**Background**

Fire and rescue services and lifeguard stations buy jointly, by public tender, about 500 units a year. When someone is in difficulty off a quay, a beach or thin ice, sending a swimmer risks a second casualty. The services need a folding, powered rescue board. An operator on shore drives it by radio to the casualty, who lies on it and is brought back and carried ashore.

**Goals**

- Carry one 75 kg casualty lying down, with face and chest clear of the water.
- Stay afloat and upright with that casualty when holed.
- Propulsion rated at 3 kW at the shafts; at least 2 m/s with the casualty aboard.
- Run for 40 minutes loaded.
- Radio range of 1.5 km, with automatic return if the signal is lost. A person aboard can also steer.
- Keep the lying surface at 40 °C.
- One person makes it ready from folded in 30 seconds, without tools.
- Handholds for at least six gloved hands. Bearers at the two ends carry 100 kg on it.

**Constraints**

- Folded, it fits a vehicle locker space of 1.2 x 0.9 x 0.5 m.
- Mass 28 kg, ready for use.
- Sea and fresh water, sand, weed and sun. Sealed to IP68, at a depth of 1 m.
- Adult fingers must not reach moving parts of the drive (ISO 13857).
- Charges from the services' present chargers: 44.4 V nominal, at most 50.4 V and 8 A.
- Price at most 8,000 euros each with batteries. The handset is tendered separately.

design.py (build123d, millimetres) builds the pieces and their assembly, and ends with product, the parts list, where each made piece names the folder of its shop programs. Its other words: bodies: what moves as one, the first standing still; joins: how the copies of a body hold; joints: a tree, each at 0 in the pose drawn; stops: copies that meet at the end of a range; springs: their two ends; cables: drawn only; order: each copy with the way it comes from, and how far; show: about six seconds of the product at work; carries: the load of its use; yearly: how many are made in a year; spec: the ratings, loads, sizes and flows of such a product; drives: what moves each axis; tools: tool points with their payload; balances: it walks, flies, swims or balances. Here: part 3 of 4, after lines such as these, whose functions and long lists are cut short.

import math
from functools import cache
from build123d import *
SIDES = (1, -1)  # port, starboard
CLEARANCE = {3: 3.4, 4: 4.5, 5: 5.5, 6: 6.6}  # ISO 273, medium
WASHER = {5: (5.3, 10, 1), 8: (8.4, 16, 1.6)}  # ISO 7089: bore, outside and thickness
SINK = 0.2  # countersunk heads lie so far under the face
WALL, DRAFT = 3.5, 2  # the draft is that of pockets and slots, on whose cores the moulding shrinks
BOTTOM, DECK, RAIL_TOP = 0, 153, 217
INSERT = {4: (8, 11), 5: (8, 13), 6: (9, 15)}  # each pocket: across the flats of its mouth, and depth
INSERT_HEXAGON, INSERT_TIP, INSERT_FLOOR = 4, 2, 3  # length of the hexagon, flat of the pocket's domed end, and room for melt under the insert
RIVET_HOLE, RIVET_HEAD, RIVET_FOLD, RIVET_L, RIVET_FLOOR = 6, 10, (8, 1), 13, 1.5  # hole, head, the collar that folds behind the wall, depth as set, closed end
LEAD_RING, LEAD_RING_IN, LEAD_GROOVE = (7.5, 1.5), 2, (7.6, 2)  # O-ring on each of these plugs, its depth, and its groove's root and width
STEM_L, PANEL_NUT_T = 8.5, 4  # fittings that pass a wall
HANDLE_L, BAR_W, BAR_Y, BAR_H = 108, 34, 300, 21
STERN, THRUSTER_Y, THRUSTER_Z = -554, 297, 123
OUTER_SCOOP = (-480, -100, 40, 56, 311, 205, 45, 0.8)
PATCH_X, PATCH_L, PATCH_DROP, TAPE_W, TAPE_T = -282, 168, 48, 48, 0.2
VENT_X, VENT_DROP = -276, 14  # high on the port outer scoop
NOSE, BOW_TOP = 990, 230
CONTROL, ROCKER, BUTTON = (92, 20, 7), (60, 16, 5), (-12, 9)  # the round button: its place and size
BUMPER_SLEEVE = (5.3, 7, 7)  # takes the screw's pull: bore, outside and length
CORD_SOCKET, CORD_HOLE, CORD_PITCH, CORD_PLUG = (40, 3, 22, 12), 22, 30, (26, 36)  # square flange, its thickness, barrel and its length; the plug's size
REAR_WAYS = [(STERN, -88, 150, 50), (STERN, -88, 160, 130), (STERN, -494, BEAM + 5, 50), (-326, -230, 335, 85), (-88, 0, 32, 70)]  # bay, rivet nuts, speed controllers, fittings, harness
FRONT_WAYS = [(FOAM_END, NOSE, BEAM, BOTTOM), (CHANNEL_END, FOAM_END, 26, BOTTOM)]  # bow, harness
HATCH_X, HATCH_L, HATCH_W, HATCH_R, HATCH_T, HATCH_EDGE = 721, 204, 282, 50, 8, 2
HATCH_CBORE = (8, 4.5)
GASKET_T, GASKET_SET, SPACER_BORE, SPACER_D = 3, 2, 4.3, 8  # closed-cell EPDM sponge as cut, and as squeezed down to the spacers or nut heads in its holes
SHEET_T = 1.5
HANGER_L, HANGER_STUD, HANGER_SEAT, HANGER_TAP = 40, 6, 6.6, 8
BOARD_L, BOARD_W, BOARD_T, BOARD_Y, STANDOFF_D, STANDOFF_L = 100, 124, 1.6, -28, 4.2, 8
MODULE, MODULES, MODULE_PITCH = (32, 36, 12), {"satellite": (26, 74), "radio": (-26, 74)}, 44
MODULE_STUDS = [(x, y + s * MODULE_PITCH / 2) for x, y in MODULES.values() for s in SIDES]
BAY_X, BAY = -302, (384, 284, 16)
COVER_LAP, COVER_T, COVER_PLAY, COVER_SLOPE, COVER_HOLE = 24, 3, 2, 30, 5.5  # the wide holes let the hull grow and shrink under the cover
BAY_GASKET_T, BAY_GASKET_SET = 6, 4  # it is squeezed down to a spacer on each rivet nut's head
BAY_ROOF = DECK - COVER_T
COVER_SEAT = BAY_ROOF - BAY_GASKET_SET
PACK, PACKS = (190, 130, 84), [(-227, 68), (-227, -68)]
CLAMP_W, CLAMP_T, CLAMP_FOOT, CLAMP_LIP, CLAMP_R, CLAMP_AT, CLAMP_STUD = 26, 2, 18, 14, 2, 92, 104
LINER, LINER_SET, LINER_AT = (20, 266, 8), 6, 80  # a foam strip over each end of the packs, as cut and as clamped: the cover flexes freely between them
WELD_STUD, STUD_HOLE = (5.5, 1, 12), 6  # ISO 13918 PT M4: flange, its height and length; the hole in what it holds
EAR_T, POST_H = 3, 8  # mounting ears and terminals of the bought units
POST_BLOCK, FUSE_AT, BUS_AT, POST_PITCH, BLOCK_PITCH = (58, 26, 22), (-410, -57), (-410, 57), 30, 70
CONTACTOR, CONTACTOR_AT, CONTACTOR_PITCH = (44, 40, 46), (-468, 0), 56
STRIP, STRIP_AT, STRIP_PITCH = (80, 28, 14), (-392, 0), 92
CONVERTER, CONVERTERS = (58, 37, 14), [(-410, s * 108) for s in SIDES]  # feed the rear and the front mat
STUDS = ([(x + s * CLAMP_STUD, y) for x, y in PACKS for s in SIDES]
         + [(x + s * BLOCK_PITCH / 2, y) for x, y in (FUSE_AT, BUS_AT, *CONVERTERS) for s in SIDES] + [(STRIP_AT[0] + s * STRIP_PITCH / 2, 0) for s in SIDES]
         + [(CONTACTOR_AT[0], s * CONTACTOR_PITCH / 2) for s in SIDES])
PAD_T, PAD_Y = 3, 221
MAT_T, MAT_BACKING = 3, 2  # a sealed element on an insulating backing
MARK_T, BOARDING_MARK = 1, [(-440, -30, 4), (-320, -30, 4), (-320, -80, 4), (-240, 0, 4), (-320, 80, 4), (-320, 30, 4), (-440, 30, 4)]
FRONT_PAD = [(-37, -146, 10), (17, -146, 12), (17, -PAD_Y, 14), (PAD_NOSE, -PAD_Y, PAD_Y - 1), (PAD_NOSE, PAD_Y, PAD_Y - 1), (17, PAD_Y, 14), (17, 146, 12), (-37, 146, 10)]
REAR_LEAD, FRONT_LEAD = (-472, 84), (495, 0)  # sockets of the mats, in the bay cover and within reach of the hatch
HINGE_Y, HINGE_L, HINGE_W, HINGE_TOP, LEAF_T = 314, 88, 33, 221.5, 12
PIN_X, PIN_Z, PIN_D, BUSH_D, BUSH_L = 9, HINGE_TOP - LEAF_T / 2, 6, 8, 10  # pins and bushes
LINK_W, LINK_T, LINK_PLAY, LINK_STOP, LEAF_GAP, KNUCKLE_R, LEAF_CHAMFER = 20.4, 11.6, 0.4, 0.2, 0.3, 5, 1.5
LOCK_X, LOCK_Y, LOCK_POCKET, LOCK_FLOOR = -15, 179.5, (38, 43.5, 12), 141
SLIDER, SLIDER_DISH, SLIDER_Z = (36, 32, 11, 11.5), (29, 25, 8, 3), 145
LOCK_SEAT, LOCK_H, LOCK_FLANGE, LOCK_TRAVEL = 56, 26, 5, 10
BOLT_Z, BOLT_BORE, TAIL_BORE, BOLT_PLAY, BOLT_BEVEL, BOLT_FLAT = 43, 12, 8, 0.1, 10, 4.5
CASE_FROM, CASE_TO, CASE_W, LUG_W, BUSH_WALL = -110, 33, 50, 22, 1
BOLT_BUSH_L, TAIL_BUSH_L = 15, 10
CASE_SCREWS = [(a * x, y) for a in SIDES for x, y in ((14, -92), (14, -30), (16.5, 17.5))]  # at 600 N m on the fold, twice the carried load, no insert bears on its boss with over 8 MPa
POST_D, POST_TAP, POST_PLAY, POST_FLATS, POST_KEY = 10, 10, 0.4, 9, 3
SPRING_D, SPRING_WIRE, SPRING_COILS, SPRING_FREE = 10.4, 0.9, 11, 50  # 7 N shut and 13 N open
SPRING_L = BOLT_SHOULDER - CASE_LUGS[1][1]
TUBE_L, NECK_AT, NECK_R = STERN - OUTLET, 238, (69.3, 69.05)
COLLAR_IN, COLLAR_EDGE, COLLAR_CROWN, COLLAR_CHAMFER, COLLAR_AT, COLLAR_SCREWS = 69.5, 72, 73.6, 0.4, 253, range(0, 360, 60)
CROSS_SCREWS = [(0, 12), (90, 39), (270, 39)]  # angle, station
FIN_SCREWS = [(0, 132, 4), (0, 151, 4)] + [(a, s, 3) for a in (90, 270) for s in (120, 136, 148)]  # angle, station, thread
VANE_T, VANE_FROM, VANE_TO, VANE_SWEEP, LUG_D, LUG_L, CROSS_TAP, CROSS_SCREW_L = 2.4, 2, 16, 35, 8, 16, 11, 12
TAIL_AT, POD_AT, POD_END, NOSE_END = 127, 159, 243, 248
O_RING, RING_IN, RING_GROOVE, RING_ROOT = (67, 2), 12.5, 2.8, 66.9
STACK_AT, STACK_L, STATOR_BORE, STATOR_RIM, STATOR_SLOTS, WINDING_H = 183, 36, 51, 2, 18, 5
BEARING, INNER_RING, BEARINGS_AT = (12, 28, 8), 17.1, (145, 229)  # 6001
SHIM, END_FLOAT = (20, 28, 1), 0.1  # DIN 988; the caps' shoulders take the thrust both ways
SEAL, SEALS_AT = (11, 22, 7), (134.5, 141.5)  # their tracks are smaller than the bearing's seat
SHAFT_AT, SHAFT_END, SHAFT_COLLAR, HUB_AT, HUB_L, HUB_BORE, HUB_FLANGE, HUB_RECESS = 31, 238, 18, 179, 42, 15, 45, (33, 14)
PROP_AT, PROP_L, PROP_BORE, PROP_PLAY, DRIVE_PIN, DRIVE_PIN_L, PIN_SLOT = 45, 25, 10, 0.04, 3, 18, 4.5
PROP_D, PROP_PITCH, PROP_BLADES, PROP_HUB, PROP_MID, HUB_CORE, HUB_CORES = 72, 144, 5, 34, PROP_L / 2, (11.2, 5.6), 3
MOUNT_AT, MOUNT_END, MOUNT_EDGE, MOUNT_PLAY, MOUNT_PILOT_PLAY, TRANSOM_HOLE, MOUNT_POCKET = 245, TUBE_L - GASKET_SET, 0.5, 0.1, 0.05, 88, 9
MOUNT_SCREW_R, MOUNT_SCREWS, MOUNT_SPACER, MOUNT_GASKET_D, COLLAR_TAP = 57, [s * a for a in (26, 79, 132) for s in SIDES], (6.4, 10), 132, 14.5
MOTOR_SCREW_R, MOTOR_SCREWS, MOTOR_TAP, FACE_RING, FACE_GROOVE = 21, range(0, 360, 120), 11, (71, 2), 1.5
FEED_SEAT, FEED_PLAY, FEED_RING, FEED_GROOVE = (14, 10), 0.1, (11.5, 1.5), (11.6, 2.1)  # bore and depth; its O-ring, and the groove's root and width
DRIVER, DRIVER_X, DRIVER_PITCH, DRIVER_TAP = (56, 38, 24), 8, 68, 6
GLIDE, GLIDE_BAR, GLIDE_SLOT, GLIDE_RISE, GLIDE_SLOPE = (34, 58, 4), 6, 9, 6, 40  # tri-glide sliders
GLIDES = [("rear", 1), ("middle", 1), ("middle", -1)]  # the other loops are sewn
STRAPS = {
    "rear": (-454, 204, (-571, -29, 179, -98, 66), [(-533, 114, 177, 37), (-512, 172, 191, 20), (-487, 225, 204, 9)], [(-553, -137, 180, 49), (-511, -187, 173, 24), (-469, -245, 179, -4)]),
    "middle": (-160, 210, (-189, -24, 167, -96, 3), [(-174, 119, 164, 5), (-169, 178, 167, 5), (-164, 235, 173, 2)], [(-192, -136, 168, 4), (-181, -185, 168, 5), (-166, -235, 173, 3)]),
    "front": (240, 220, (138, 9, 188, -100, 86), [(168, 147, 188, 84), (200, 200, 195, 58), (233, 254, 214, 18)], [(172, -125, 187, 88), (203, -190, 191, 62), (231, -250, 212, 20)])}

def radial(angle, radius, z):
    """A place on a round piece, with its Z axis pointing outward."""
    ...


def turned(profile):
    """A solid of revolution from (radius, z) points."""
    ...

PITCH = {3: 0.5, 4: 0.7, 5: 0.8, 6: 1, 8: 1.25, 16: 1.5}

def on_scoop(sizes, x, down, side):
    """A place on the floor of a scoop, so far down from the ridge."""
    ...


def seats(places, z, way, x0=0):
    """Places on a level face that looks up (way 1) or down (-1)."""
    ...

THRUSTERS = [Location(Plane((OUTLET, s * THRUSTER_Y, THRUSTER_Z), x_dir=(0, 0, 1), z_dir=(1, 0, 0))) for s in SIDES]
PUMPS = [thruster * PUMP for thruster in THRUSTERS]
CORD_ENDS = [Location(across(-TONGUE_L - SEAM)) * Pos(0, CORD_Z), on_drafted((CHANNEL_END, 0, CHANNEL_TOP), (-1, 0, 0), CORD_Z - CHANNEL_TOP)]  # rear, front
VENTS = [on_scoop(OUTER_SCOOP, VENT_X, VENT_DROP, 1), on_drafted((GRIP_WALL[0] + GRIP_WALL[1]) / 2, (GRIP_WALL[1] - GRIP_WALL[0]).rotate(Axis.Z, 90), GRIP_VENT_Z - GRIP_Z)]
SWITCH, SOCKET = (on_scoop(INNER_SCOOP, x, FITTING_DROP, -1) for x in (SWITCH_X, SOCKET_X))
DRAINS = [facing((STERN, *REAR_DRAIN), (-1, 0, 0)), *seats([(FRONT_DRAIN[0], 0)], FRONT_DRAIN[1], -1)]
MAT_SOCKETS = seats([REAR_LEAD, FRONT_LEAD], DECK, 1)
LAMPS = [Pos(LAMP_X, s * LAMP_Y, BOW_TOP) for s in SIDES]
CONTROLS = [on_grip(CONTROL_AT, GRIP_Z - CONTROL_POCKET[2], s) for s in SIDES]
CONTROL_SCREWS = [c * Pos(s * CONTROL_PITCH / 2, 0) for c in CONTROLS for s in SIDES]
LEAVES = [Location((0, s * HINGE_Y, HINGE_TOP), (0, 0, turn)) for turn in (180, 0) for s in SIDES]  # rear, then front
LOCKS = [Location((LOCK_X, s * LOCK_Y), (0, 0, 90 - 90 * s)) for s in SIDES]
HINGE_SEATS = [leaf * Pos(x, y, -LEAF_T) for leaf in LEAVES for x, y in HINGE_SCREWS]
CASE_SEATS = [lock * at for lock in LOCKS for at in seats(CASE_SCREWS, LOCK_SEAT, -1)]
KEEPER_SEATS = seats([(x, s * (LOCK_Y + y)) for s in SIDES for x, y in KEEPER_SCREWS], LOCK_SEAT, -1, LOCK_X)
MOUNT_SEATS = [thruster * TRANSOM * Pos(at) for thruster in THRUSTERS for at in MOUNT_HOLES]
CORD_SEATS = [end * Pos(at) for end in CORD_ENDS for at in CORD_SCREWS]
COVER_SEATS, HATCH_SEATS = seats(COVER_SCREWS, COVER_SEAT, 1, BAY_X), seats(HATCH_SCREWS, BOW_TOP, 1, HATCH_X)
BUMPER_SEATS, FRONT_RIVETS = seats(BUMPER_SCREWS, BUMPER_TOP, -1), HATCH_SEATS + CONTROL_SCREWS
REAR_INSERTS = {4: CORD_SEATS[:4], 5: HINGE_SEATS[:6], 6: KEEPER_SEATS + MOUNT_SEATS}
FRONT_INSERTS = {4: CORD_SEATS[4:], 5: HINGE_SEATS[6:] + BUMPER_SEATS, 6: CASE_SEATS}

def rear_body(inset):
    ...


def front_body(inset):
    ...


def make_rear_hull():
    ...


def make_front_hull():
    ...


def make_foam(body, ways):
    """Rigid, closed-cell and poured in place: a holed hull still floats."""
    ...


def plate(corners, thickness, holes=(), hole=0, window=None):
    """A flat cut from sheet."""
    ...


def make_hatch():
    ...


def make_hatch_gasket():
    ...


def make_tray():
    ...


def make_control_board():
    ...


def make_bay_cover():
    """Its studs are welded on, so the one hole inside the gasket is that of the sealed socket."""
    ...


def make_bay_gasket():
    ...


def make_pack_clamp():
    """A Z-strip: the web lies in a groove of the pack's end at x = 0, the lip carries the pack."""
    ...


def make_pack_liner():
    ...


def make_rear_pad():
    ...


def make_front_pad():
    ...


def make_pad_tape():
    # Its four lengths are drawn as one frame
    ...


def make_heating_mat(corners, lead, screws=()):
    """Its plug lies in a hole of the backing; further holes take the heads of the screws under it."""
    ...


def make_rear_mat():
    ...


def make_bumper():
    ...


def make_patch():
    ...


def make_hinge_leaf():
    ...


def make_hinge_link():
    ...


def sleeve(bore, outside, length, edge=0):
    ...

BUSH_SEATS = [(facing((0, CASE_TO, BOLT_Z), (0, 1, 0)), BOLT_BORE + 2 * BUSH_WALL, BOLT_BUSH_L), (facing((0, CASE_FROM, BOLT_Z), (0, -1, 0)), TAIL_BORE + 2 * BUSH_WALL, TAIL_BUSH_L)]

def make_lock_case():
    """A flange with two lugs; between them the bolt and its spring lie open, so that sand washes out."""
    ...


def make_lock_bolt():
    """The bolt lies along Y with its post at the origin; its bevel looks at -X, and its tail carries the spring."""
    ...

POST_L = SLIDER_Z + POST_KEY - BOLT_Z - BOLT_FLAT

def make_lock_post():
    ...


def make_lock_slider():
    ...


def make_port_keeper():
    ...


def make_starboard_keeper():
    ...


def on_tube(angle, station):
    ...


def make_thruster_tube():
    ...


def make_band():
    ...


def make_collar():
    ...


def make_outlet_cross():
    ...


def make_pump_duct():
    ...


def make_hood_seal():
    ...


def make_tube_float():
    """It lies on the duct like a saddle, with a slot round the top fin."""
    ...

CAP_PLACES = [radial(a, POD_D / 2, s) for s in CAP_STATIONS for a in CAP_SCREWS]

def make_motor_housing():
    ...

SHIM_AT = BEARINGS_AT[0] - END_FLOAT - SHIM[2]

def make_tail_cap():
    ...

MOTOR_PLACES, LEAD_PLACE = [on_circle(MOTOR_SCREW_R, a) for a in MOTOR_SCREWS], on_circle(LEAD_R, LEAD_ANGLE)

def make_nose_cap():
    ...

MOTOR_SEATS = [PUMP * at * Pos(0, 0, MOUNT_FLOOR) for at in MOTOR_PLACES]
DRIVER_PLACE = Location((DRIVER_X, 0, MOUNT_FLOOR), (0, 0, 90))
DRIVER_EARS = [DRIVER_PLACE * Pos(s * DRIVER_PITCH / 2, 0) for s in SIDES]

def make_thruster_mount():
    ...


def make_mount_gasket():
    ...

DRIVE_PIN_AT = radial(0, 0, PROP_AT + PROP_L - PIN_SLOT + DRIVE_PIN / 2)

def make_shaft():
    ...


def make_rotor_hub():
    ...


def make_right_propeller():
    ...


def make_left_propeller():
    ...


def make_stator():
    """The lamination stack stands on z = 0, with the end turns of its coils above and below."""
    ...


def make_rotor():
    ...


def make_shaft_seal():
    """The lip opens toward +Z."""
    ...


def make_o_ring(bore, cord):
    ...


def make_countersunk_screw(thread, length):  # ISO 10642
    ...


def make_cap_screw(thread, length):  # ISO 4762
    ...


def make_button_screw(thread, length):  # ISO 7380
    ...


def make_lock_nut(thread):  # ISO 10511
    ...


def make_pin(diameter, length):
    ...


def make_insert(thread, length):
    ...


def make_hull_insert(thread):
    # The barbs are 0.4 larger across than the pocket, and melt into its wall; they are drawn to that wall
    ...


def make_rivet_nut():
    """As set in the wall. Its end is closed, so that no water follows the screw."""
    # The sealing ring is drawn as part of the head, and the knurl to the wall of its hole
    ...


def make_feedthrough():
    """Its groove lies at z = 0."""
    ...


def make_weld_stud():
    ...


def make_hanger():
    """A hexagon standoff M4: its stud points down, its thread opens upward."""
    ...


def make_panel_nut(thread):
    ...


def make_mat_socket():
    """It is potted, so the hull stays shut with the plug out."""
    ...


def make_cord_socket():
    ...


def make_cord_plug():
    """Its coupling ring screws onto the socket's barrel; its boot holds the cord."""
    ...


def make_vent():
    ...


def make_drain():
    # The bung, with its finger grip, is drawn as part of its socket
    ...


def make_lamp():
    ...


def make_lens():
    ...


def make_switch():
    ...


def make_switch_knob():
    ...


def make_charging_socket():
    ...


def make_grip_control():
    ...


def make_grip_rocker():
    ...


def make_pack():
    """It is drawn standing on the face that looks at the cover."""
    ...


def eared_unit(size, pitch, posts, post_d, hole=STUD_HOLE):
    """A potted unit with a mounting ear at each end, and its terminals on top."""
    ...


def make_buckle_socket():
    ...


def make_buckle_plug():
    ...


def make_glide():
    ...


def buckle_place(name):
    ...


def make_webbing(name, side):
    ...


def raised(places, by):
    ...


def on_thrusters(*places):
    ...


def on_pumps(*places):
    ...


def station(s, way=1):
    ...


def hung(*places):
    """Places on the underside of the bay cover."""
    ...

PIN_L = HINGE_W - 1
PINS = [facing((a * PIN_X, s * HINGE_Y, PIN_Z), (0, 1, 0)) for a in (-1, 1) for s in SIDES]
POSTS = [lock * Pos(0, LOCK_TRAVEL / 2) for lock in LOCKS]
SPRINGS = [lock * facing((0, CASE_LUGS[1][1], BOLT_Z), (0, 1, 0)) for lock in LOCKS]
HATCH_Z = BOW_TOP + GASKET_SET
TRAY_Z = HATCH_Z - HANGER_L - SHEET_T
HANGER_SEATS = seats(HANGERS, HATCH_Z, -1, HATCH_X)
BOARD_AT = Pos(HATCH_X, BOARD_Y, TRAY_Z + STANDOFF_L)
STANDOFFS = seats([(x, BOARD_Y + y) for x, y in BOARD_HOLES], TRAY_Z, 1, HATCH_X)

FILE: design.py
MODULES_AT = {name: Location((HATCH_X + x, y, TRAY_Z + SHEET_T), (0, 0, 90)) for name, (x, y) in MODULES.items()}
CLAMPS = [at * Location((s * CLAMP_AT, 0), (0, 0, 90 - 90 * s)) for at in hung(*PACKS) for s in SIDES]
BAY_SPACERS = [at * Pos(0, 0, CLAMP_T if k < len(CLAMPS) else EAR_T) for k, at in enumerate(hung(*STUDS))]  # bridge the holes under the nuts
FUSE_PLACE, BUS_PLACE, STRIP_PLACE = hung(FUSE_AT, BUS_AT, STRIP_AT)
CONVERTER_PLACES = hung(*CONVERTERS)
CONTACTOR_PLACE = hung(CONTACTOR_AT)[0] * Rot(0, 0, 90)
DRIVER_POSTS = {"plus": (-16, -12), "minus": (-16, 0), "signal": (-16, 12), "motor": (21, -13)}
BLOCK_POSTS = [(s * POST_PITCH / 2, 0) for s in SIDES]
CONTACTOR_POSTS = [(11, 8), (-11, 8), (0, -12)]  # in, out, coil
STRIP_ROWS = {1: ("coil", "switched plus", "plus", "front heater", "main switch", "charging"), -1: ("throttles", "rear thermistor", "minus", "rear heater", "harness")}
STRIP_POSTS = {name: (12 * (k - 2.5), 6.5 * row) for row, names in STRIP_ROWS.items() for k, name in enumerate(names)}
PANEL_NUTS = [at * Pos(0, 0, -PANEL_NUT_T - (COVER_T if at is MAT_SOCKETS[0] else WALL)) for at in (SWITCH, SOCKET, *MAT_SOCKETS, *DRAINS)]
FEEDTHROUGHS = on_pumps(LEAD_PLACE * station(NOSE_END - FEED_SEAT[1] / 2 - FEED_PLAY))
CORD_PLUGS = raised(CORD_ENDS, CORD_SOCKET[1] + CORD_SOCKET[3])

if __name__ == "__main__":
    tube, band, collar, cross, duct = make_thruster_tube(), make_band(), make_collar(), make_outlet_cross(), make_pump_duct()
    mount, mount_gasket, mount_spacer, face_ring = make_thruster_mount(), make_mount_gasket(), sleeve(*MOUNT_SPACER, GASKET_SET), make_o_ring(*FACE_RING)
    housing, tail_cap, nose_cap, shaft, rotor_hub = make_motor_housing(), make_tail_cap(), make_nose_cap(), make_shaft(), make_rotor_hub()
    stator, rotor, seal, shim, o_ring = make_stator(), make_rotor(), make_shaft_seal(), sleeve(*SHIM), make_o_ring(*O_RING)
    inner_ring, outer_ring = sleeve(BEARING[0], INNER_RING, BEARING[2]), sleeve(INNER_RING + 0.6, BEARING[1], BEARING[2], 0.3)
    leaf, link, bush, hinge_pin = make_hinge_leaf(), make_hinge_link(), sleeve(PIN_D + 0.04, BUSH_D, BUSH_L, 0.2), make_pin(PIN_D, PIN_L)
    case, bolt, post, slider = make_lock_case(), make_lock_bolt(), make_lock_post(), make_lock_slider()
    spring = sleeve(SPRING_D - 2 * SPRING_WIRE, SPRING_D, SPRING_L)
    bolt_bush, tail_bush = (sleeve(d - 2 * BUSH_WALL, d, length, 0.2) for _, d, length in BUSH_SEATS)
    pack, clamp, liner, patch, hanger = make_pack(), make_pack_clamp(), make_pack_liner(), make_patch(), make_hanger()
    driver, block = eared_unit(DRIVER, DRIVER_PITCH, DRIVER_POSTS.values(), 10, CLEARANCE[3]), eared_unit(POST_BLOCK, BLOCK_PITCH, BLOCK_POSTS, 12)
    module = eared_unit(MODULE, MODULE_PITCH, [(-MODULE[0] / 4, 0)], 6, CLEARANCE[4])
    mat_socket, cord_socket, cord_plug, cover_spacer = make_mat_socket(), make_cord_socket(), make_cord_plug(), sleeve(SPACER_BORE, RIVET_HEAD, BAY_GASKET_SET - GASKET_SET)
    vent, lamp, lens, control, rocker = make_vent(), make_lamp(), make_lens(), make_grip_control(), make_grip_rocker()
    socket, plug, glide = make_buckle_socket(), make_buckle_plug(), make_glide()
    insert, rivet_nut, hull_insert = make_insert(4, HANGER_STUD), make_rivet_nut(), {thread: make_hull_insert(thread) for thread in INSERT}
    tube_float, hood_seal, feedthrough, feed_ring = make_tube_float(), make_hood_seal(), make_feedthrough(), make_o_ring(*FEED_RING)
    pad_tape, drain, converter = make_pad_tape(), make_drain(), eared_unit(CONVERTER, BLOCK_PITCH, BLOCK_POSTS, 8)
    nut4, nut8, nut12, nut16, nut20 = make_lock_nut(4), make_lock_nut(8), make_panel_nut(12), make_panel_nut(16), make_panel_nut(20)
    stud, standoff = turned([(0, 0), (2, 0), (2, 11.6), (1.6, 12), (0, 12)]), sleeve(3, STANDOFF_D, STANDOFF_L)
    washer, drive_pin = {thread: sleeve(*sizes) for thread, sizes in WASHER.items()}, make_pin(DRIVE_PIN, DRIVE_PIN_L)
    spacer, bumper_sleeve, weld_stud, lead_seal = sleeve(SPACER_BORE, SPACER_D, GASKET_SET), sleeve(*BUMPER_SLEEVE), make_weld_stud(), make_o_ring(*LEAD_RING)
    sunk = {size: make_countersunk_screw(*size) for size in ((3, 8), (4, 10), (4, 12), (4, 16), (5, 12), (5, 20), (6, 20))}
    button = {size: make_button_screw(*size) for size in ((3, 8), (4, 8), (4, 16), (5, 16))}
    cap = {size: make_cap_screw(*size) for size in ((4, 16), (5, 16), (6, 12), (6, 30))}
    assembly = Compound(children=[
        Location() * make_rear_hull(),  # Rear hull-1
        Location() * make_front_hull(),  # Front hull-1
        *[at * hull_insert[4] for at in REAR_INSERTS[4] + FRONT_INSERTS[4]],  # Hull insert M4
        *[at * hull_insert[5] for at in REAR_INSERTS[5] + FRONT_INSERTS[5]],  # Hull insert M5
        *[at * hull_insert[6] for at in REAR_INSERTS[6] + FRONT_INSERTS[6]],  # Hull insert M6
        Location() * make_foam(rear_body, REAR_WAYS),  # Rear buoyancy foam-1
        Location() * make_foam(front_body, FRONT_WAYS),  # Front buoyancy foam-1
        *[at * drain for at in DRAINS],  # Drain
        Pos(0, 0, DECK + MAT_T) * make_rear_pad(),  # Rear pad-1
        Pos(0, 0, DECK + MAT_T) * make_front_pad(),  # Front pad-1
        Pos(0, 0, DECK + MAT_T + PAD_T) * plate(BOARDING_MARK, MARK_T),  # Boarding mark-1
        Pos(0, 0, DECK) * pad_tape,  # Hook tape-1
        Pos(0, 0, DECK + MAT_T / 2) * pad_tape,  # Loop tape-1
        Pos(0, 0, DECK) * make_rear_mat(),  # Rear heating mat-1
        Pos(0, 0, DECK) * make_heating_mat(FRONT_PAD, FRONT_LEAD),  # Front heating mat-1
        *[at * mat_socket for at in MAT_SOCKETS],  # Mat socket
        *[at * lead_seal for at in raised(MAT_SOCKETS, MAT_BACKING - LEAD_RING_IN)],  # Mat seal
        *[on_scoop(OUTER_SCOOP, PATCH_X, PATCH_DROP, s) * patch for s in SIDES],  # Reflective patch
        Location() * make_bumper(),  # Bumper-1
        *[at * bumper_sleeve for at in BUMPER_SEATS],  # Bumper sleeve
        *[at * washer[5] for at in raised(BUMPER_SEATS, BUMPER_SLEEVE[2])],  # Bumper washer
        *[at * button[5, 16] for at in raised(BUMPER_SEATS, BUMPER_SLEEVE[2] + WASHER[5][2])],  # Bumper screw
        *[at * leaf for at in LEAVES],  # Hinge leaf
        *[Pos(0, s * HINGE_Y, PIN_Z) * link for s in SIDES],  # Hinge link
        *[at * hinge_pin for at in raised(PINS, -PIN_L / 2)],  # Hinge pin
        *[at * Pos(0, 0, z) * bush for at in PINS for z in (-LINK_W / 2, LINK_W / 2 - BUSH_L)],  # Hinge bush
        *[at * sunk[5, 20] for at in raised(HINGE_SEATS, LEAF_T - SINK)],  # Hinge screw
        *[at * case for at in LOCKS],  # Lock case
        *[at * BUSH_SEATS[0][0] * Pos(0, 0, -BOLT_BUSH_L) * bolt_bush for at in LOCKS],  # Bolt bush
        *[at * BUSH_SEATS[1][0] * Pos(0, 0, -TAIL_BUSH_L) * tail_bush for at in LOCKS],  # Tail bush
        *[at * Location((0, 0, BOLT_Z), (0, 90 - 90 * s, 0)) * bolt for at, s in zip(POSTS, SIDES)],  # Lock bolt
        *[at * spring for at in SPRINGS],  # Lock spring
        *[at * post for at in raised(POSTS, BOLT_Z + BOLT_FLAT)],  # Lock post
        *[at * station(BOLT_Z - BOLT_FLAT, -1) * cap[5, 16] for at in POSTS],  # Post screw
        *[at * slider for at in raised(POSTS, SLIDER_Z)],  # Lock slider
        *[at * sunk[5, 12] for at in raised(POSTS, SLIDER_Z + SLIDER[2] - SLIDER_DISH[3] - SINK)],  # Slider screw
        *[at * cap[6, 12] for at in raised(CASE_SEATS, LOCK_FLANGE)],  # Case screw
        Pos(LOCK_X, LOCK_Y) * make_port_keeper(),  # Port keeper-1
        Pos(LOCK_X, -LOCK_Y) * make_starboard_keeper(),  # Starboard keeper-1
        *[at * cap[6, 12] for at in raised(KEEPER_SEATS, LOCK_FLANGE)],  # Keeper screw
        *[at * tube for at in THRUSTERS],  # Thruster tube
        *[at * band for at in THRUSTERS],  # Reflective band
        *[at * collar for at in THRUSTERS],  # Collar
        *[at * sunk[6, 20] for at in on_thrusters(*[radial(a, COLLAR_CROWN - SINK, COLLAR_AT) for a in COLLAR_SCREWS])],  # Collar screw
        *[at * cross for at in THRUSTERS],  # Outlet cross
        *[at * sunk[4, CROSS_SCREW_L] for at in raised(on_thrusters(*[on_tube(a, s) for a, s in CROSS_SCREWS]), -SINK)],  # Cross screw
        *[at * duct for at in THRUSTERS],  # Pump duct
        *[at * hood_seal for at in THRUSTERS],  # Hood seal
        *[at * tube_float for at in THRUSTERS],  # Tube float
        *[at * sunk[4, 10] for at in raised(on_thrusters(*[on_tube(a, s) for a, s, thread in FIN_SCREWS if thread == 4]), -SINK)],  # Top fin screw
        *[at * sunk[3, 8] for at in raised(on_thrusters(*[on_tube(a, s) for a, s, thread in FIN_SCREWS if thread == 3]), -SINK)],  # Side fin screw
        *[at * mount for at in THRUSTERS],  # Thruster mount
        *[at * mount_gasket for at in on_thrusters(station(TUBE_L - GASKET_T))],  # Mount gasket
        *[at * mount_spacer for at in MOUNT_SEATS],  # Mount spacer
        *[at * cap[6, 30] for at in raised(MOUNT_SEATS, TUBE_L - MOUNT_AT)],  # Mount screw
        *[at * sunk[4, 16] for at in raised(on_thrusters(*MOTOR_SEATS), -SINK)],  # Motor screw
        *[at * face_ring for at in on_pumps(station(NOSE_END - FACE_GROOVE / 2))],  # Face O-ring
        *[at * driver for at in on_thrusters(DRIVER_PLACE)],  # Speed controller
        *[at * button[3, 8] for at in raised(on_thrusters(*DRIVER_EARS), EAR_T)],  # Controller screw
        *[at * housing for at in PUMPS],  # Motor housing
        *[at * tail_cap for at in PUMPS],  # Tail cap
        *[at * nose_cap for at in PUMPS],  # Nose cap
        *[at * feedthrough for at in FEEDTHROUGHS],  # Feedthrough
        *[at * feed_ring for at in FEEDTHROUGHS],  # Feedthrough seal
        *[at * sunk[3, 8] for at in raised(on_pumps(*CAP_PLACES), -SINK)],  # Pod screw
        *[at * o_ring for at in on_pumps(station(POD_AT + RING_IN), station(POD_END - RING_IN))],  # O-ring
        *[at * seal for at in on_pumps(*[station(s, -1) for s in SEALS_AT])],  # Shaft seal
        *[at * shim for at in on_pumps(station(SHIM_AT))],  # Shim ring
        *[at * outer_ring for at in on_pumps(*map(station, BEARINGS_AT))],  # Bearing outer ring
        *[at * inner_ring for at in on_pumps(*map(station, BEARINGS_AT))],  # Bearing inner ring
        *[at * stator for at in on_pumps(station(STACK_AT))],  # Stator
        *[at * rotor for at in on_pumps(station(STACK_AT))],  # Rotor
        *[at * rotor_hub for at in PUMPS],  # Rotor hub
        *[at * shaft for at in PUMPS],  # Propeller shaft
        *[at * drive_pin for at in raised(on_pumps(DRIVE_PIN_AT), -DRIVE_PIN_L / 2)],  # Drive pin
        PUMPS[0] * station(PROP_AT + PROP_MID) * make_left_propeller(),  # Left propeller-1
        PUMPS[1] * station(PROP_AT + PROP_MID) * make_right_propeller(),  # Right propeller-1
        *[at * washer[8] for at in on_pumps(station(PROP_AT, -1))],  # Propeller washer
        *[at * nut8 for at in on_pumps(station(PROP_AT - WASHER[8][2], -1))],  # Propeller nut
        *[at * cord_socket for at in CORD_ENDS],  # Harness socket
        *[at * button[4, 8] for at in raised(CORD_SEATS, CORD_SOCKET[1])],  # Harness screw
        *[at * cord_plug for at in CORD_PLUGS],  # Harness plug
        *[at * nut16 for at in PANEL_NUTS],  # Panel nut M16
        *[at * vent for at in VENTS],  # Vent
        *[at * nut12 for at in raised(VENTS, -WALL - PANEL_NUT_T)],  # Panel nut M12
        SWITCH * make_switch(),  # Main switch-1
        SWITCH * make_switch_knob(),  # Main switch knob-1
        SOCKET * make_charging_socket(),  # Charging socket-1
        Pos(BAY_X, 0, BAY_ROOF) * make_bay_cover(),  # Bay cover-1
        Pos(BAY_X, 0, COVER_SEAT) * make_bay_gasket(),  # Bay gasket-1
        *[at * cover_spacer for at in raised(COVER_SEATS, GASKET_SET)],  # Cover spacer
        *[at * button[4, 16] for at in raised(COVER_SEATS, BAY_GASKET_SET + COVER_T)],  # Cover screw
        *[at * weld_stud for at in hung(*STUDS)],  # Bay stud
        *[at * spacer for at in BAY_SPACERS],  # Bay spacer
        *[at * nut4 for at in raised(BAY_SPACERS, GASKET_SET)],  # Bay nut
        *[Pos(PACKS[0][0] + s * LINER_AT, 0, BAY_ROOF - LINER[2]) * liner for s in SIDES],  # Pack liner
        *[at * pack for at in raised(hung(*PACKS), LINER_SET)],  # Battery pack
        *[at * clamp for at in CLAMPS],  # Pack clamp
        FUSE_PLACE * block,  # Main fuse-1
        BUS_PLACE * block,  # Negative bus-1
        CONTACTOR_PLACE * eared_unit(CONTACTOR, CONTACTOR_PITCH, CONTACTOR_POSTS, 11),  # Contactor-1
        STRIP_PLACE * eared_unit(STRIP, STRIP_PITCH, STRIP_POSTS.values(), 8),  # Terminal strip-1
        *[at * converter for at in CONVERTER_PLACES],  # Mat converter
        Pos(HATCH_X, 0, HATCH_Z) * make_hatch(),  # Hatch-1
        Pos(HATCH_X, 0, BOW_TOP) * make_hatch_gasket(),  # Hatch gasket-1
        *[at * rivet_nut for at in FRONT_RIVETS + COVER_SEATS],  # Rivet nut
        *[at * cap[4, 16] for at in raised(HATCH_SEATS, GASKET_SET + HATCH_T - HATCH_CBORE[1])],  # Hatch screw
        *[at * insert for at in HANGER_SEATS],  # Hanger insert
        *[at * hanger for at in HANGER_SEATS],  # Tray hanger
        Pos(HATCH_X, 0, TRAY_Z) * make_tray(),  # Tray-1
        *[at * button[4, 8] for at in raised(HANGER_SEATS, HANGER_L + SHEET_T)],  # Tray screw
        *[at * standoff for at in STANDOFFS],  # Board standoff
        BOARD_AT * make_control_board(),  # Control board-1
        *[at * button[3, 8] for at in raised(STANDOFFS, STANDOFF_L + BOARD_T)],  # Board screw
        MODULES_AT["satellite"] * module,  # Satellite receiver-1
        MODULES_AT["radio"] * module,  # Radio receiver-1
        *[at * stud for at in seats(MODULE_STUDS, TRAY_Z, 1, HATCH_X)],  # Tray stud
        *[at * nut4 for at in seats(MODULE_STUDS, TRAY_Z + SHEET_T + EAR_T, 1, HATCH_X)],  # Tray nut
        *[at * lamp for at in LAMPS],  # Lamp
        LAMPS[0] * lens,  # Red lens-1
        LAMPS[1] * lens,  # Amber lens-1
        *[at * nut20 for at in raised(LAMPS, -WALL - PANEL_NUT_T)],  # Panel nut M20
        *[at * control for at in CONTROLS],  # Grip control
        *[at * rocker for at in CONTROLS],  # Grip rocker
        *[at * lead_seal for at in raised(CONTROLS, -LEAD_RING_IN)],  # Grip seal
        *[at * sunk[4, 16] for at in raised(CONTROL_SCREWS, CONTROL[2] - SINK)],  # Grip screw
        Location() * make_webbing("rear", 1),  # Rear port webbing-1
        Location() * make_webbing("rear", -1),  # Rear starboard webbing-1
        Location() * make_webbing("middle", 1),  # Middle port webbing-1
        Location() * make_webbing("middle", -1),  # Middle starboard webbing-1
        Location() * make_webbing("front", 1),  # Front port webbing-1
        Location() * make_webbing("front", -1),  # Front starboard webbing-1
        *[buckle_place(name) * socket for name in STRAPS],  # Buckle socket
        *[buckle_place(name) * plug for name in STRAPS],  # Buckle plug
        *[Location((STRAPS[name][0], s * BAR_Y, STRAPS[name][1] + GLIDE_RISE), (0, 0, 90)) * glide for name, s in GLIDES],  # Strap slider
    ])


# The product

AFT, FORE, PORT, STARBOARD, ABOVE, BELOW = (-1, 0, 0), (1, 0, 0), (0, 1, 0), (0, -1, 0), (0, 0, 1), (0, 0, -1)
HANDS = (("port", 1), ("starboard", -1))
ORANGE, BLACK, STEEL = "#f8462c plastic", "black plastic", "stainless steel"
ANODISED, HARD_ANODISED = "#1b1b1d anodised aluminium", "#45474a anodised aluminium"


def copies(name, count, skip=0):
    return [f"{name}-{skip + k + 1}" for k in range(count)]


def xyz(v):
    return [round(c, 3) for c in (v.position if isinstance(v, Location) else v)]


def outward(at):
    return xyz(Plane(at).z_dir)


def made(folder, material, finish):
    return {"folder": folder, "material": material, "finish": finish}


def unit(name, material, finish, grams, *threads):
    """A bought piece; a thread is (male, diameter, pitch, from z, to z)."""
    listed = [{"male": male, "d": d, "pitch": pitch, "from": [0, 0, a], "to": [0, 0, b]} for male, d, pitch, a, b in threads]
    return {"bought": name, "material": material, "finish": finish, "grams": grams, **({"threads": listed} if listed else {})}


def panel_thread(diameter):
    return True, diameter, 1.5, 0, -STEM_L


MOTOR = "frameless brushless motor 70 x 36, bore 40, 48 V, 1.5 kW, 3 N m, with thermistor"
STRAP = "two-piece stretcher strap 50 mm, polyester, loop ends, with side-release buckle and sliders"
LAMP = "sealed LED signal lamp 12 V 3 W with piezo siren 1 W, M20, IP68"
GRIP = "sealed thumb rocker 5 V, Hall sensor, self-centring, IP68"
MAIN_SWITCH = "sealed rotary switch 60 V 10 A, M16, IP68"
MAT = "sealed heating mat 24 V 50 W, coated in PVC on a 2 mm foam backing, with thermistor, thermostat, thermal fuse and push-in plug"
POUR_FOAM = "two-part polyurethane resin for rigid closed-cell buoyancy foam, 30 kg/m3"
HOOK_AND_LOOP = "self-adhesive marine hook-and-loop tape, polyester, 3 mm mated"
STANDARD = {"INSERT M4x6": ("Hanger insert",), "ORING 67x2": ("O-ring",), "ORING 71x2": ("Face O-ring",), "ORING 7.5x1.5": ("Mat seal", "Grip seal"),
            "ORING 11.5x1.5": ("Feedthrough seal",), "BEARING 6001": ("Bearing outer ring", "Bearing inner ring")}
STAINLESS = {
    "ISO10642 M5x20": ("Hinge screw",), "ISO10642 M5x12": ("Slider screw",), "ISO10642 M6x20": ("Collar screw",), "ISO10642 M3x8": ("Pod screw",),
    "ISO4762 M6x12": ("Case screw", "Keeper screw"), "ISO4762 M5x16": ("Post screw",), "ISO7380 M5x16": ("Bumper screw",), "ISO7380 M4x16": ("Cover screw",),
    "ISO4762 M6x30": ("Mount screw",), "ISO10642 M4x16": ("Motor screw",), "ISO7380 M3x8": ("Controller screw", "Board screw"),
    "ISO7380 M4x8": ("Tray screw", "Harness screw"), "STUD M4x12": ("Tray stud",), "ISO7089 M5": ("Bumper washer",),
    "STANDOFF M3x8": ("Board standoff",), "ISO10511 M4": ("Bay nut", "Tray nut"), "ISO7040 M8": ("Propeller nut",), "ISO7089 M8": ("Propeller washer",),
    f"ISO2338 {PIN_D}x{PIN_L}": ("Hinge pin",), f"ISO2338 {DRIVE_PIN}x{DRIVE_PIN_L}": ("Drive pin",)}
BLACKENED = {"Cross screw": f"ISO10642 M4x{CROSS_SCREW_L}", "Top fin screw": "ISO10642 M4x10", "Side fin screw": "ISO10642 M3x8", "Grip screw": "ISO10642 M4x16", "Hatch screw": "ISO4762 M4x16"}

PIECES = {
    "Rear hull": made("rear_hull", "HDPE", ORANGE),
    "Front hull": made("front_hull", "HDPE", ORANGE),
    "Hatch": made("hatch", "HDPE", ORANGE),
    # Foam is closed-cell: EPDM sponge for the gaskets, EVA for pads, floats and liner
    "Hatch gasket": made("hatch_gasket", "foam", "black rubber"),
    "Bay gasket": made("bay_gasket", "foam", "black rubber"),
    "Mount gasket": made("mount_gasket", "foam", "black rubber"),
    "Pack liner": made("pack_liner", "foam", "black rubber"),
    "Tube float": made("tube_float", "foam", "black rubber"),
    "Bumper": made("bumper", "rubber EPDM", "black rubber"),
    "Rear pad": made("rear_pad", "foam", "#2b2b2d rubber"),
    "Front pad": made("front_pad", "foam", "#2b2b2d rubber"),
    "Bay cover": made("bay_cover", "aluminium 5052-H32", "aluminium"),
    "Tray": made("tray", "aluminium 5052-H32", "aluminium"),
    "Pack clamp": made("pack_clamp", "aluminium 5052-H32", "aluminium"),
    "Control board": made("control_board", "FR4", "green"),
    "Hinge leaf": made("hinge_leaf", "stainless steel 316", "black paint"),
    "Hinge link": made("hinge_link", "stainless steel 316", "black paint"),
    "Lock case": made("lock_case", "aluminium 6061-T6", HARD_ANODISED),
    "Lock bolt": made("lock_bolt", "stainless steel 316", STEEL),
    "Lock spring": made("lock_spring", "stainless steel 304", STEEL),
    "Lock post": {**made("lock_post", "stainless steel 316", STEEL),
                  "threads": [{"male": False, "d": 5, "pitch": PITCH[5], "from": [0, 0, a], "to": [0, 0, b]} for a, b in ((0, POST_TAP), (POST_L, POST_L - POST_TAP))]},
    "Lock slider": made("lock_slider", "aluminium 6061-T6", "#c4101a anodised aluminium"),
    "Port keeper": made("port_keeper", "aluminium 6061-T6", HARD_ANODISED),
    "Starboard keeper": made("starboard_keeper", "aluminium 6061-T6", HARD_ANODISED),
    "Thruster tube": made("thruster_tube", "PA6-GF30", BLACK),
    "Outlet cross": made("outlet_cross", "PA6-GF30", BLACK),
    "Pump duct": made("pump_duct", "PA6-GF30", BLACK),
    "Left propeller": made("left_propeller", "PA6-GF30", BLACK),
    "Right propeller": made("right_propeller", "PA6-GF30", BLACK),
    "Collar": made("collar", "aluminium 6061-T6", ANODISED),
    "Thruster mount": made("thruster_mount", "aluminium 6061-T6", ANODISED),
    "Motor housing": made("motor_housing", "aluminium 6063-T6", ANODISED),
    "Tail cap": made("tail_cap", "aluminium 6061-T6", ANODISED),
    "Nose cap": made("nose_cap", "aluminium 6061-T6", ANODISED),
    "Rotor hub": made("rotor_hub", "aluminium 6061-T6", "aluminium"),
    "Propeller shaft": {**made("propeller_shaft", "stainless steel 316", STEEL), "threads": [{"male": True, "d": 8, "pitch": PITCH[8], "from": [0, 0, SHAFT_AT], "to": [0, 0, PROP_AT - 1]}]},
    **{name: {"bought": size} for size, names in STANDARD.items() for name in names},
    **{name: {"bought": size, "material": "stainless steel 316", "finish": STEEL} for size, names in STAINLESS.items() for name in names},
    **{name: {"bought": size, "material": "stainless steel 316", "finish": "blackened steel"} for name, size in BLACKENED.items()},
    "Stator": unit(MOTOR, "laminated silicon steel", "copper", 470),
    "Rotor": unit(MOTOR, "steel ring with neodymium magnets", "nickel", 185),
    "Shaft seal": unit("rotary shaft seal 11 x 22 x 7, type A, FKM, stainless spring", "rubber FKM", "black rubber", 4.3),
    "Shim ring": unit("shim ring 20 x 28 x 1, steel, DIN 988", "steel", "bright steel", 2.4),
    "Bolt bush": unit("polymer plain bush 12 x 14 x 15", "acetal (POM)", "dark grey plastic", 0.9),
    "Tail bush": unit("polymer plain bush 8 x 10 x 10", "acetal (POM)", "dark grey plastic", 0.4),

    "Hinge bush": unit("polymer plain bush 6 x 8 x 10", "acetal (POM)", "dark grey plastic", 0.3),
    **{f"Hull insert M{thread}": unit(f"barbed hexagon heat-set insert M{thread} x {length - INSERT_FLOOR}, {flats} across flats, stainless A4", "stainless steel 316", STEEL,
                                      {4: 2.3, 5: 2.2, 6: 3}[thread], (False, thread, PITCH[thread], 0, INSERT_FLOOR - length)) for thread, (flats, length) in INSERT.items()},
    "Rear buoyancy foam": unit(POUR_FOAM + ", 26 l", "polyurethane resin", "#e8dca8 plastic", 778),
    "Front buoyancy foam": unit(POUR_FOAM + ", 19.5 l", "polyurethane resin", "#e8dca8 plastic", 586),
    "Drain": unit("drain socket M16 with captive screw bung and sealing rings, IP68", "pa6", BLACK, 5, panel_thread(16)),
    "Hood seal": unit("self-adhesive closed-cell EPDM sponge strip 10 x 5", "foam", "black rubber", 1.5),
    "Feedthrough": unit("epoxy feedthrough 14 x 10, three solid pins of 70 A and two signal pins, with leads, 10 bar", "epoxy", BLACK, 5),
    "Hook tape": unit(HOOK_AND_LOOP, "fabric", "black fabric", 28),
    "Loop tape": unit(HOOK_AND_LOOP, "fabric", "black fabric", 28),
    "Boarding mark": unit("self-adhesive closed-cell EVA foam sheet 1 mm, yellow, cut to an arrow 200 x 160", "foam", "#ffd21a rubber", 2),
    "Bay stud": unit("weld stud M4 x 12, ISO 13918 PT, aluminium AlMg3", "aluminium 5052-H32", "aluminium", 0.4, (True, 4, PITCH[4], 2, WELD_STUD[2])),
    "Rivet nut": {**unit("closed-end knurled blind rivet nut M4, flat head with sealing ring, grip 2.5-4.5, stainless A4", "stainless steel 316", STEEL, 2.8,
                         (False, 4, PITCH[4], -WALL - RIVET_FOLD[1], RIVET_FLOOR - RIVET_L)), "set": True},
    "Bay spacer": unit("plain spacer 4.3 x 8 x 2, stainless A4", "stainless steel 316", STEEL, 0.6),
    "Cover spacer": unit("plain spacer 4.3 x 10 x 2, stainless A4", "stainless steel 316", STEEL, 1),
    "Mount spacer": unit("plain spacer 6.4 x 10 x 2, stainless A4", "stainless steel 316", STEEL, 0.7),
    "Bumper sleeve": unit("plain spacer 5.3 x 7 x 7, stainless A4", "stainless steel 316", STEEL, 0.9),
    "Tray hanger": unit("male-female hexagon standoff M4 x 40 + 6, 7 across flats, brass", "brass", "brass", 14, (True, 4, 0.7, 0, -HANGER_STUD), (False, 4, 0.7, HANGER_L, HANGER_L - HANGER_TAP)),
    "Harness socket": unit("flanged circular socket, 12 poles, 60 V 5 A, with flange seal and leads, IP68 mated or open", "pa6", BLACK, 24,
                           (True, CORD_SOCKET[2], 1, CORD_SOCKET[1] + 2, CORD_SOCKET[1] + CORD_SOCKET[3])),
    "Harness plug": unit("overmoulded circular plug of a retractile PUR cord, 12 poles of 0.34 mm2, 60 V 5 A, with coupling ring, IP68", "pa6", BLACK, 18, (False, CORD_SOCKET[2], 1, 2 - CORD_SOCKET[3], 0)),
    "Mat socket": unit("potted flush panel socket, 4 poles, 60 V 5 A, M16, IP68 mated or open", "pa6", BLACK, 6, panel_thread(16)),
    "Vent": unit("membrane vent M12 x 1.5, IP68", "pa6", BLACK, 3, panel_thread(12)),
    **{f"Panel nut M{d}": unit(f"locknut M{d} x 1.5, nylon", "pa6", BLACK, 1.5, (False, d, 1.5, 0, PANEL_NUT_T)) for d in (12, 16, 20)},
    "Battery pack": unit("lithium polymer battery pack 12S, 44.4 V, 18 Ah, 100 A, in a hard ABS case, with protection board and thermistor", "lithium polymer cells", "#2a4f9e plastic", 3800),
    "Speed controller": unit("potted sensorless brushless speed controller 12S, 80 A, reversing, with current limit and cooling base", "aluminium", ANODISED, 120),
    "Main fuse": unit("bolt-down fuse 58 V 125 A in its holder", "pa6", "red plastic", 60),
    "Negative bus": unit("bus bar 150 A, two M6 studs", "pa6", BLACK, 50),
    "Contactor": unit("sealed contactor 150 A, coil 48 V 2 W", "pa6", BLACK, 180),
    "Terminal strip": unit("fused terminal strip 60 V, plug-in, 5 A to the switch, 3 A to each mat converter, 10 A and a blocking diode to the charging socket, "
                           "precharge resistor 47 ohm with its diode", "pa6", "grey plastic", 40),
    "Mat converter": unit("potted isolated DC-DC converter, 36 to 75 V in, 24 V 2.5 A out, 1500 V isolation, short-circuit proof, with remote on-off", "aluminium", ANODISED, 70),
    "Main switch": unit(MAIN_SWITCH, "pa6", BLACK, 16, panel_thread(16)),
    "Main switch knob": unit(MAIN_SWITCH, "pa6", BLACK, 3),
    "Charging socket": unit("charging socket 60 V 10 A with sealing cap, M16, IP68", "pa6", BLACK, 18, panel_thread(16)),
    "Satellite receiver": unit("GPS and BeiDou receiver with compass, 5 V 0.3 W", "ABS", "white plastic", 22),
    "Radio receiver": unit("2.4 GHz radio link 5 V 0.5 W, range 1.5 km", "ABS", BLACK, 16),
    "Lamp": unit(LAMP, "PC", BLACK, 24, panel_thread(20)),
    "Red lens": unit(LAMP, "PC", "#4a1512 plastic", 2),
    "Amber lens": unit(LAMP, "PC", "#ffa31a plastic", 2),
    "Grip control": unit(GRIP, "pa6", BLACK, 18),
    "Grip rocker": unit(GRIP, "pa6", BLACK, 4),
    "Rear heating mat": unit(MAT, "PVC", "#2b2b2d rubber", 260),
    "Front heating mat": unit(MAT, "PVC", "#2b2b2d rubber", 260),
    "Reflective patch": {**unit("self-adhesive retro-reflective tape 48 mm", "PET film", "#e4e4e4 plastic", 2), "flexible": True},
    "Reflective band": {**unit("self-adhesive retro-reflective tape 48 mm", "PET film", "#e4e4e4 plastic", 5), "flexible": True},
    **{f"{name.title()} {hand} webbing": unit(STRAP, "fabric", "black fabric", 28) for name in STRAPS for hand, _ in HANDS},
    "Buckle socket": unit(STRAP, "pom", BLACK, 12),
    "Buckle plug": unit(STRAP, "pom", BLACK, 11),
    "Strap slider": unit(STRAP, "pom", BLACK, 5),
}

PROPELLERS = ("Left propeller-1", "Right propeller-1")
COVER_NUTS = copies("Rivet nut", len(COVER_SEATS), len(FRONT_RIVETS))
FRONT = ["Front hull-1", "Front buoyancy foam-1", "Front pad-1", "Front heating mat-1", "Mat socket-2", "Mat seal-2", "Bumper-1", "Hatch-1", "Hatch gasket-1", "Tray-1", "Control board-1",
         "Satellite receiver-1", "Radio receiver-1", "Red lens-1", "Amber lens-1", "Front port webbing-1", "Front starboard webbing-1",
         "Buckle socket-3", "Buckle plug-3", "Harness socket-2", "Harness plug-2", "Panel nut M16-4", "Vent-2", "Panel nut M12-2", "Drain-2", "Panel nut M16-6",
         *copies("Hinge leaf", 2, 2), *copies("Hinge pin", 2, 2), *copies("Hinge screw", 6, 6), *copies("Harness screw", 4, 4),
         *(copy for thread, places in FRONT_INSERTS.items() for copy in copies(f"Hull insert M{thread}", len(places), len(REAR_INSERTS[thread]))),
         *(copy for count, names in ((2, ("Lock case", "Bolt bush", "Tail bush", "Lock spring", "Lamp", "Panel nut M20", "Grip control", "Grip seal")),
                                     (3, ("Bumper sleeve", "Bumper washer", "Bumper screw")),
                                     (4, ("Hanger insert", "Tray hanger", "Tray screw", "Board standoff", "Board screw", "Tray stud", "Tray nut", "Grip screw")),
                                     (len(CASE_SEATS), ("Case screw",)), (len(HATCH_SEATS), ("Hatch screw",)), (len(FRONT_RIVETS), ("Rivet nut",)))
           for name in names for copy in copies(name, count))]
BODIES = {"rear": ["Rear hull-1"], "links": copies("Hinge link", 2) + copies("Hinge bush", 8), "front": FRONT, "switch": ["Main switch knob-1"]}
# Press: the hub is 0.05 tight in its reamed bore; the pins are m6 in reamed holes, a light drive fit, and shut in by pocket or slot
# Glue on the hulls is acrylic adhesive on flame-treated faces; tie is a strap's loop, closed by its slider or its stitching
# Glue between duct and tube is a bead of polyurethane sealant along the hood's feet and under its bell mouth
# Every screw is set with threadlocker, which also keeps sea water out of the threads in aluminium; those in the hulls' inserts and rivet nuts take the low-strength grade
# The room between each pair of shaft seals is packed with grease, and the speed controllers lie on heat paste
JOINTS, STOPS, DRIVES, JOINS = [], [], [], []
for k, (hand, side) in enumerate(HANDS):
    n = k + 1
    BODIES[f"{hand} rotor"] = [PROPELLERS[k], *copies("Bearing inner ring", 2, 2 * k), *(f"{name}-{n}" for name in ("Propeller shaft", "Rotor hub", "Rotor", "Drive pin", "Propeller washer", "Propeller nut"))]
    BODIES[f"{hand} bolt"] = [f"{name}-{n}" for name in ("Lock bolt", "Lock post", "Post screw", "Lock slider", "Slider screw")]
    BODIES[f"{hand} rocker"] = [f"Grip rocker-{n}"]
    JOINTS += [{"name": f"{hand} propeller", "type": "hinge", "on": "rear", "moves": f"{hand} rotor", "at": xyz(PUMPS[k] * station(STACK_AT)), "axis": FORE},
               {"name": f"{hand} lock", "type": "slide", "on": "front", "moves": f"{hand} bolt", "at": xyz(POSTS[k] * Pos(0, 0, BOLT_Z)), "axis": [0, -side, 0], "range": [0, LOCK_TRAVEL]},
               {"name": f"{hand} throttle", "type": "hinge", "on": "front", "moves": f"{hand} rocker", "at": xyz(CONTROLS[k] * Pos(0, 0, CONTROL[2])), "axis": xyz(Plane(CONTROLS[k]).y_dir),
                "range": [-5, 5], "holds_by": [f"Grip control-{n}", f"Grip rocker-{n}"]}]
    STOPS += [{"joint": f"{hand} lock", "at": at, "between": [f"Lock post-{n}", f"Lock case-{n}"]} for at in (0, LOCK_TRAVEL)]
    DRIVES += [{"joint": f"{hand} propeller", "by": [f"Stator-{n}", f"Rotor-{n}"], "rated": 3, "peak": 6, "speed": 4800 * 6, "brake": False}]
    JOINS += [[f"Stator-{n}", f"Motor housing-{n}", "glue"], [f"Rotor-{n}", f"Rotor hub-{n}", "glue"], [f"Rotor hub-{n}", f"Propeller shaft-{n}", "press"],
              [f"Drive pin-{n}", f"Propeller shaft-{n}", "press"], [f"Reflective band-{n}", f"Thruster tube-{n}", "glue"], [f"Reflective patch-{n}", "Rear hull-1", "glue"],
              [f"Pump duct-{n}", f"Thruster tube-{n}", "glue"], [f"Tube float-{n}", f"Pump duct-{n}", "glue"], [f"Hood seal-{n}", f"Thruster mount-{n}", "glue"],
              [f"Bolt bush-{n}", f"Lock case-{n}", "press"], [f"Tail bush-{n}", f"Lock case-{n}", "press"],
              *([ring, f"Propeller shaft-{n}", "press"] for ring in copies("Bearing inner ring", 2, 2 * k)), *([seal, f"Tail cap-{n}", "press"] for seal in copies("Shaft seal", 2, 2 * k)),
              *([bush, f"Hinge link-{n}", "press"] for skip in (2 * k, 2 * k + 4) for bush in copies("Hinge bush", 2, skip)),
              *([f"{name.title()} {hand} webbing-1", "Front hull-1" if name == "front" else "Rear hull-1", "tie"] for name in STRAPS)]
UNLOCKED = {f"{hand} lock": LOCK_TRAVEL for hand, _ in HANDS}
JOINTS = [{"name": f"fold {name}", "type": "hinge", "on": on, "moves": moves, "at": [x, 0, PIN_Z], "axis": STARBOARD, "range": [0, 90], "after": UNLOCKED, "holds_by": "hand"}
          for name, on, moves, x in (("rear pin", "rear", "links", -PIN_X), ("front pin", "links", "front", PIN_X))] + JOINTS
JOINTS += [{"name": "main switch", "type": "hinge", "on": "rear", "moves": "switch", "at": xyz(SWITCH), "axis": outward(SWITCH), "range": [0, 90], "holds_by": ["Main switch-1", "Main switch knob-1"]}]
STOPS += [{"joint": f"fold {name} pin", "at": at, "between": between_copies} for name, leaf_copy in (("rear", "Hinge leaf-1"), ("front", "Hinge leaf-3"))
          for at, between_copies in ((0, ["Rear hull-1", "Front hull-1"]), (90, ["Hinge link-1", leaf_copy]))]

JOINS += [[copy, "Front hull-1" if copy in FRONT else "Rear hull-1", "press"]
          for thread in INSERT for copy in copies(f"Hull insert M{thread}", len(REAR_INSERTS[thread] + FRONT_INSERTS[thread]))]
JOINS += [[copy, host, how] for host, how, group in (
    ("Hatch-1", "press", copies("Hanger insert", 4)), ("Bay cover-1", "weld", copies("Bay stud", len(STUDS))), ("Tray-1", "press", copies("Tray stud", 4) + copies("Board standoff", 4)),
    ("Bay cover-1", "glue", copies("Pack liner", 2)), ("Rear hull-1", "glue", ["Hook tape-1"]), ("Rear pad-1", "glue", ["Rear heating mat-1", "Loop tape-1", "Boarding mark-1"]),
    ("Front hull-1", "glue", ["Front heating mat-1"]), ("Front pad-1", "glue", ["Front heating mat-1"]), ("Front hull-1", "stake", copies("Rivet nut", len(FRONT_RIVETS))),
    ("Rear hull-1", "stake", COVER_NUTS)) for copy in group]
JOINS += [[f"Hinge pin-{n}", f"Hinge leaf-{n}", "press"] for n in range(1, 5)]


def put(names, way, travel=40, **more):
    return {"put": [names] if isinstance(names, str) else names, "from": list(way), "travel": travel, **more}


def group(name, first, *steps):
    return {"group": name, "steps": [{"put": [first] if isinstance(first, str) else first}, *steps]}


def each(name, places, skip=0):
    """Every copy comes in along its own axis."""
    return [put(f"{name}-{skip + k + 1}", outward(at), 25) for k, at in enumerate(places)]


def insert_steps(inserts, before=None):
    """Those that look the same way go in together."""
    ways = {}
    for thread, places in inserts.items():
        for name, at in zip(copies(f"Hull insert M{thread}", len(places), len(before[thread]) if before else 0), places):
            ways.setdefault(tuple(outward(at)), []).append(name)
    return [put(names, way) for way, names in ways.items()]


def inside(name, at, *points):
    """A nut that is brought through an opening of its hull, by way of these points."""
    start = (at * Pos(0, 0, -WALL - PANEL_NUT_T / 2)).position
    way = [start, (at * Pos(0, 0, -25)).position, *map(Vector, points)]
    return {"put": [name], "path": [xyz(b - a) for a, b in zip(way, way[1:])]}


def thruster_steps(k):
    """Motor and controller are wired on their mount; their leads go ahead of them through the transom, and the tube slides on last."""
    n, at, count = k + 1, THRUSTERS[k], len(MOUNT_SCREWS)
    rings = [[f"Bearing inner ring-{2 * k + j}", f"Bearing outer ring-{2 * k + j}"] for j in (1, 2)]
    caps = [PUMPS[k] * place for place in CAP_PLACES]
    fins = {thread: [at * on_tube(a, s) for a, s, size in FIN_SCREWS if size == thread] for thread in (3, 4)}
    return [
        group(f"rotor {n}", f"Propeller shaft-{n}", put(f"Rotor hub-{n}", FORE, 70), put(f"Rotor-{n}", FORE, 70), put(rings[1], FORE), put(rings[0], AFT, 130)),
        group(f"tail {n}", f"Tail cap-{n}", put(f"Shaft seal-{2 * k + 2}", AFT), put(f"Shaft seal-{2 * k + 1}", AFT), put(f"O-ring-{2 * k + 1}", FORE), put(f"Shim ring-{n}", FORE, 50)),
        group(f"nose {n}", f"Nose cap-{n}", put(f"O-ring-{2 * k + 2}", AFT), put(f"Face O-ring-{n}", FORE)),
        group(f"feedthrough {n}", f"Feedthrough-{n}", put(f"Feedthrough seal-{n}", AFT)),
        group(f"motor {n}", f"Motor housing-{n}", put(f"@tail {n}", AFT), *each("Pod screw", caps[:4], 8 * k), put(f"Stator-{n}", FORE, 80), put(f"@rotor {n}", FORE, 220),
              put(f"@nose {n}", FORE), *each("Pod screw", caps[4:], 8 * k + 4), put(f"@feedthrough {n}", FORE), put(f"Drive pin-{n}", ABOVE), put(PROPELLERS[k], AFT, 50),
              put(f"Propeller washer-{n}", AFT), put(f"Propeller nut-{n}", AFT)),
        group(f"drive {n}", f"Thruster mount-{n}", put(f"@motor {n}", AFT), put(copies("Motor screw", 3, 3 * k), FORE), put(f"Speed controller-{n}", FORE), put(copies("Controller screw", 2, 2 * k), FORE)),
        put(f"Mount gasket-{n}", AFT), put(copies("Mount spacer", count, count * k), AFT), put(f"@drive {n}", AFT, 60), put(copies("Mount screw", count, count * k), AFT, 220),
        put(f"Hood seal-{n}", AFT, 220), group(f"duct {n}", f"Pump duct-{n}", put(f"Tube float-{n}", ABOVE, 70)),
        group(f"tube {n}", f"Thruster tube-{n}", put(f"Outlet cross-{n}", FORE, TUBE_L), *each("Cross screw", [at * on_tube(a, s) for a, s in CROSS_SCREWS], len(CROSS_SCREWS) * k),
              put(f"@duct {n}", FORE, TUBE_L), *each("Top fin screw", fins[4], 2 * k), *each("Side fin screw", fins[3], 6 * k),
              {"put": [f"Reflective band-{n}"], "in_place": "wound"}, put(f"Collar-{n}", FORE)),
        put(f"@tube {n}", AFT, TUBE_L), *each("Collar screw", [at * radial(a, COLLAR_CROWN, COLLAR_AT) for a in COLLAR_SCREWS], 6 * k)]


def socket_steps(k):
    way = outward(CORD_ENDS[k])
    return [put(f"Harness socket-{k + 1}", way), put(copies("Harness screw", 4, 4 * k), way)]


def hinge_steps(k):
    n = k + 1
    return [group(f"link {n}", f"Hinge link-{n}", *(put([f"Hinge bush-{2 * k + j}", f"Hinge bush-{2 * k + j + 4}"], way) for j, way in ((1, STARBOARD), (2, PORT)))),
            group(f"hinge {n}", f"Hinge leaf-{n}", put(f"@link {n}", FORE), put(f"Hinge pin-{n}", PORT), put(f"Hinge leaf-{n + 2}", FORE), put(f"Hinge pin-{n + 2}", PORT)),
            put(f"@hinge {n}", ABOVE)]


def lock_steps(k):
    n, out = k + 1, (0, SIDES[k], 0)
    return [group(f"lock {n}", f"Lock case-{n}", put(f"Bolt bush-{n}", out), put(f"Tail bush-{n}", (0, -SIDES[k], 0)), put(f"Lock spring-{n}", BELOW), put(f"Lock bolt-{n}", out, 160)),
            put(f"@lock {n}", BELOW, 60),
            put(copies("Case screw", len(CASE_SCREWS), len(CASE_SCREWS) * k), BELOW), put(f"Lock post-{n}", ABOVE, 110), put(f"Post screw-{n}", BELOW),
            put(f"Lock slider-{n}", ABOVE), put(f"Slider screw-{n}", ABOVE, 100)]


def strap_steps(k, name):
    webbing = [f"{name.title()} {hand} webbing-1" for hand, _ in HANDS]
    sliders = [put(f"Strap slider-{j + 1}", ABOVE) for j, (strap, _) in enumerate(GLIDES) if strap == name]
    return [*sliders, put([f"Buckle socket-{k + 1}", f"Buckle plug-{k + 1}"], ABOVE), {"put": webbing, "in_place": "threaded"}]


BAY_WAY = [(BAY_X, 0, 100), (BAY_X, 0, 220)]
HATCH_WAY = [(HATCH_X, 0, 180), (HATCH_X, 0, 280)]
ORDER = [
    {"put": ["Rear hull-1"]}, *insert_steps(REAR_INSERTS), put(COVER_NUTS, ABOVE, 70), {"put": ["Rear buoyancy foam-1"], "in_place": "poured"}, *socket_steps(0),
    put("Drain-1", AFT), inside("Panel nut M16-5", DRAINS[0], (STERN + 25, 0, 100), *BAY_WAY),
    *each("Vent", VENTS[:1]), put(["Main switch-1", "Main switch knob-1"], outward(SWITCH)), put("Charging socket-1", outward(SOCKET)),
    inside("Panel nut M12-1", VENTS[0], (VENT_X, 280, 120), *BAY_WAY),
    *(inside(f"Panel nut M16-{k}", at, (at.position.X, at.position.Y - 15, 110), *BAY_WAY) for k, at in ((1, SWITCH), (2, SOCKET))),
    *thruster_steps(0), *thruster_steps(1),
    *(group(f"grip {n}", [f"Grip control-{n}", f"Grip rocker-{n}"], put(f"Grip seal-{n}", BELOW)) for n in (1, 2)),
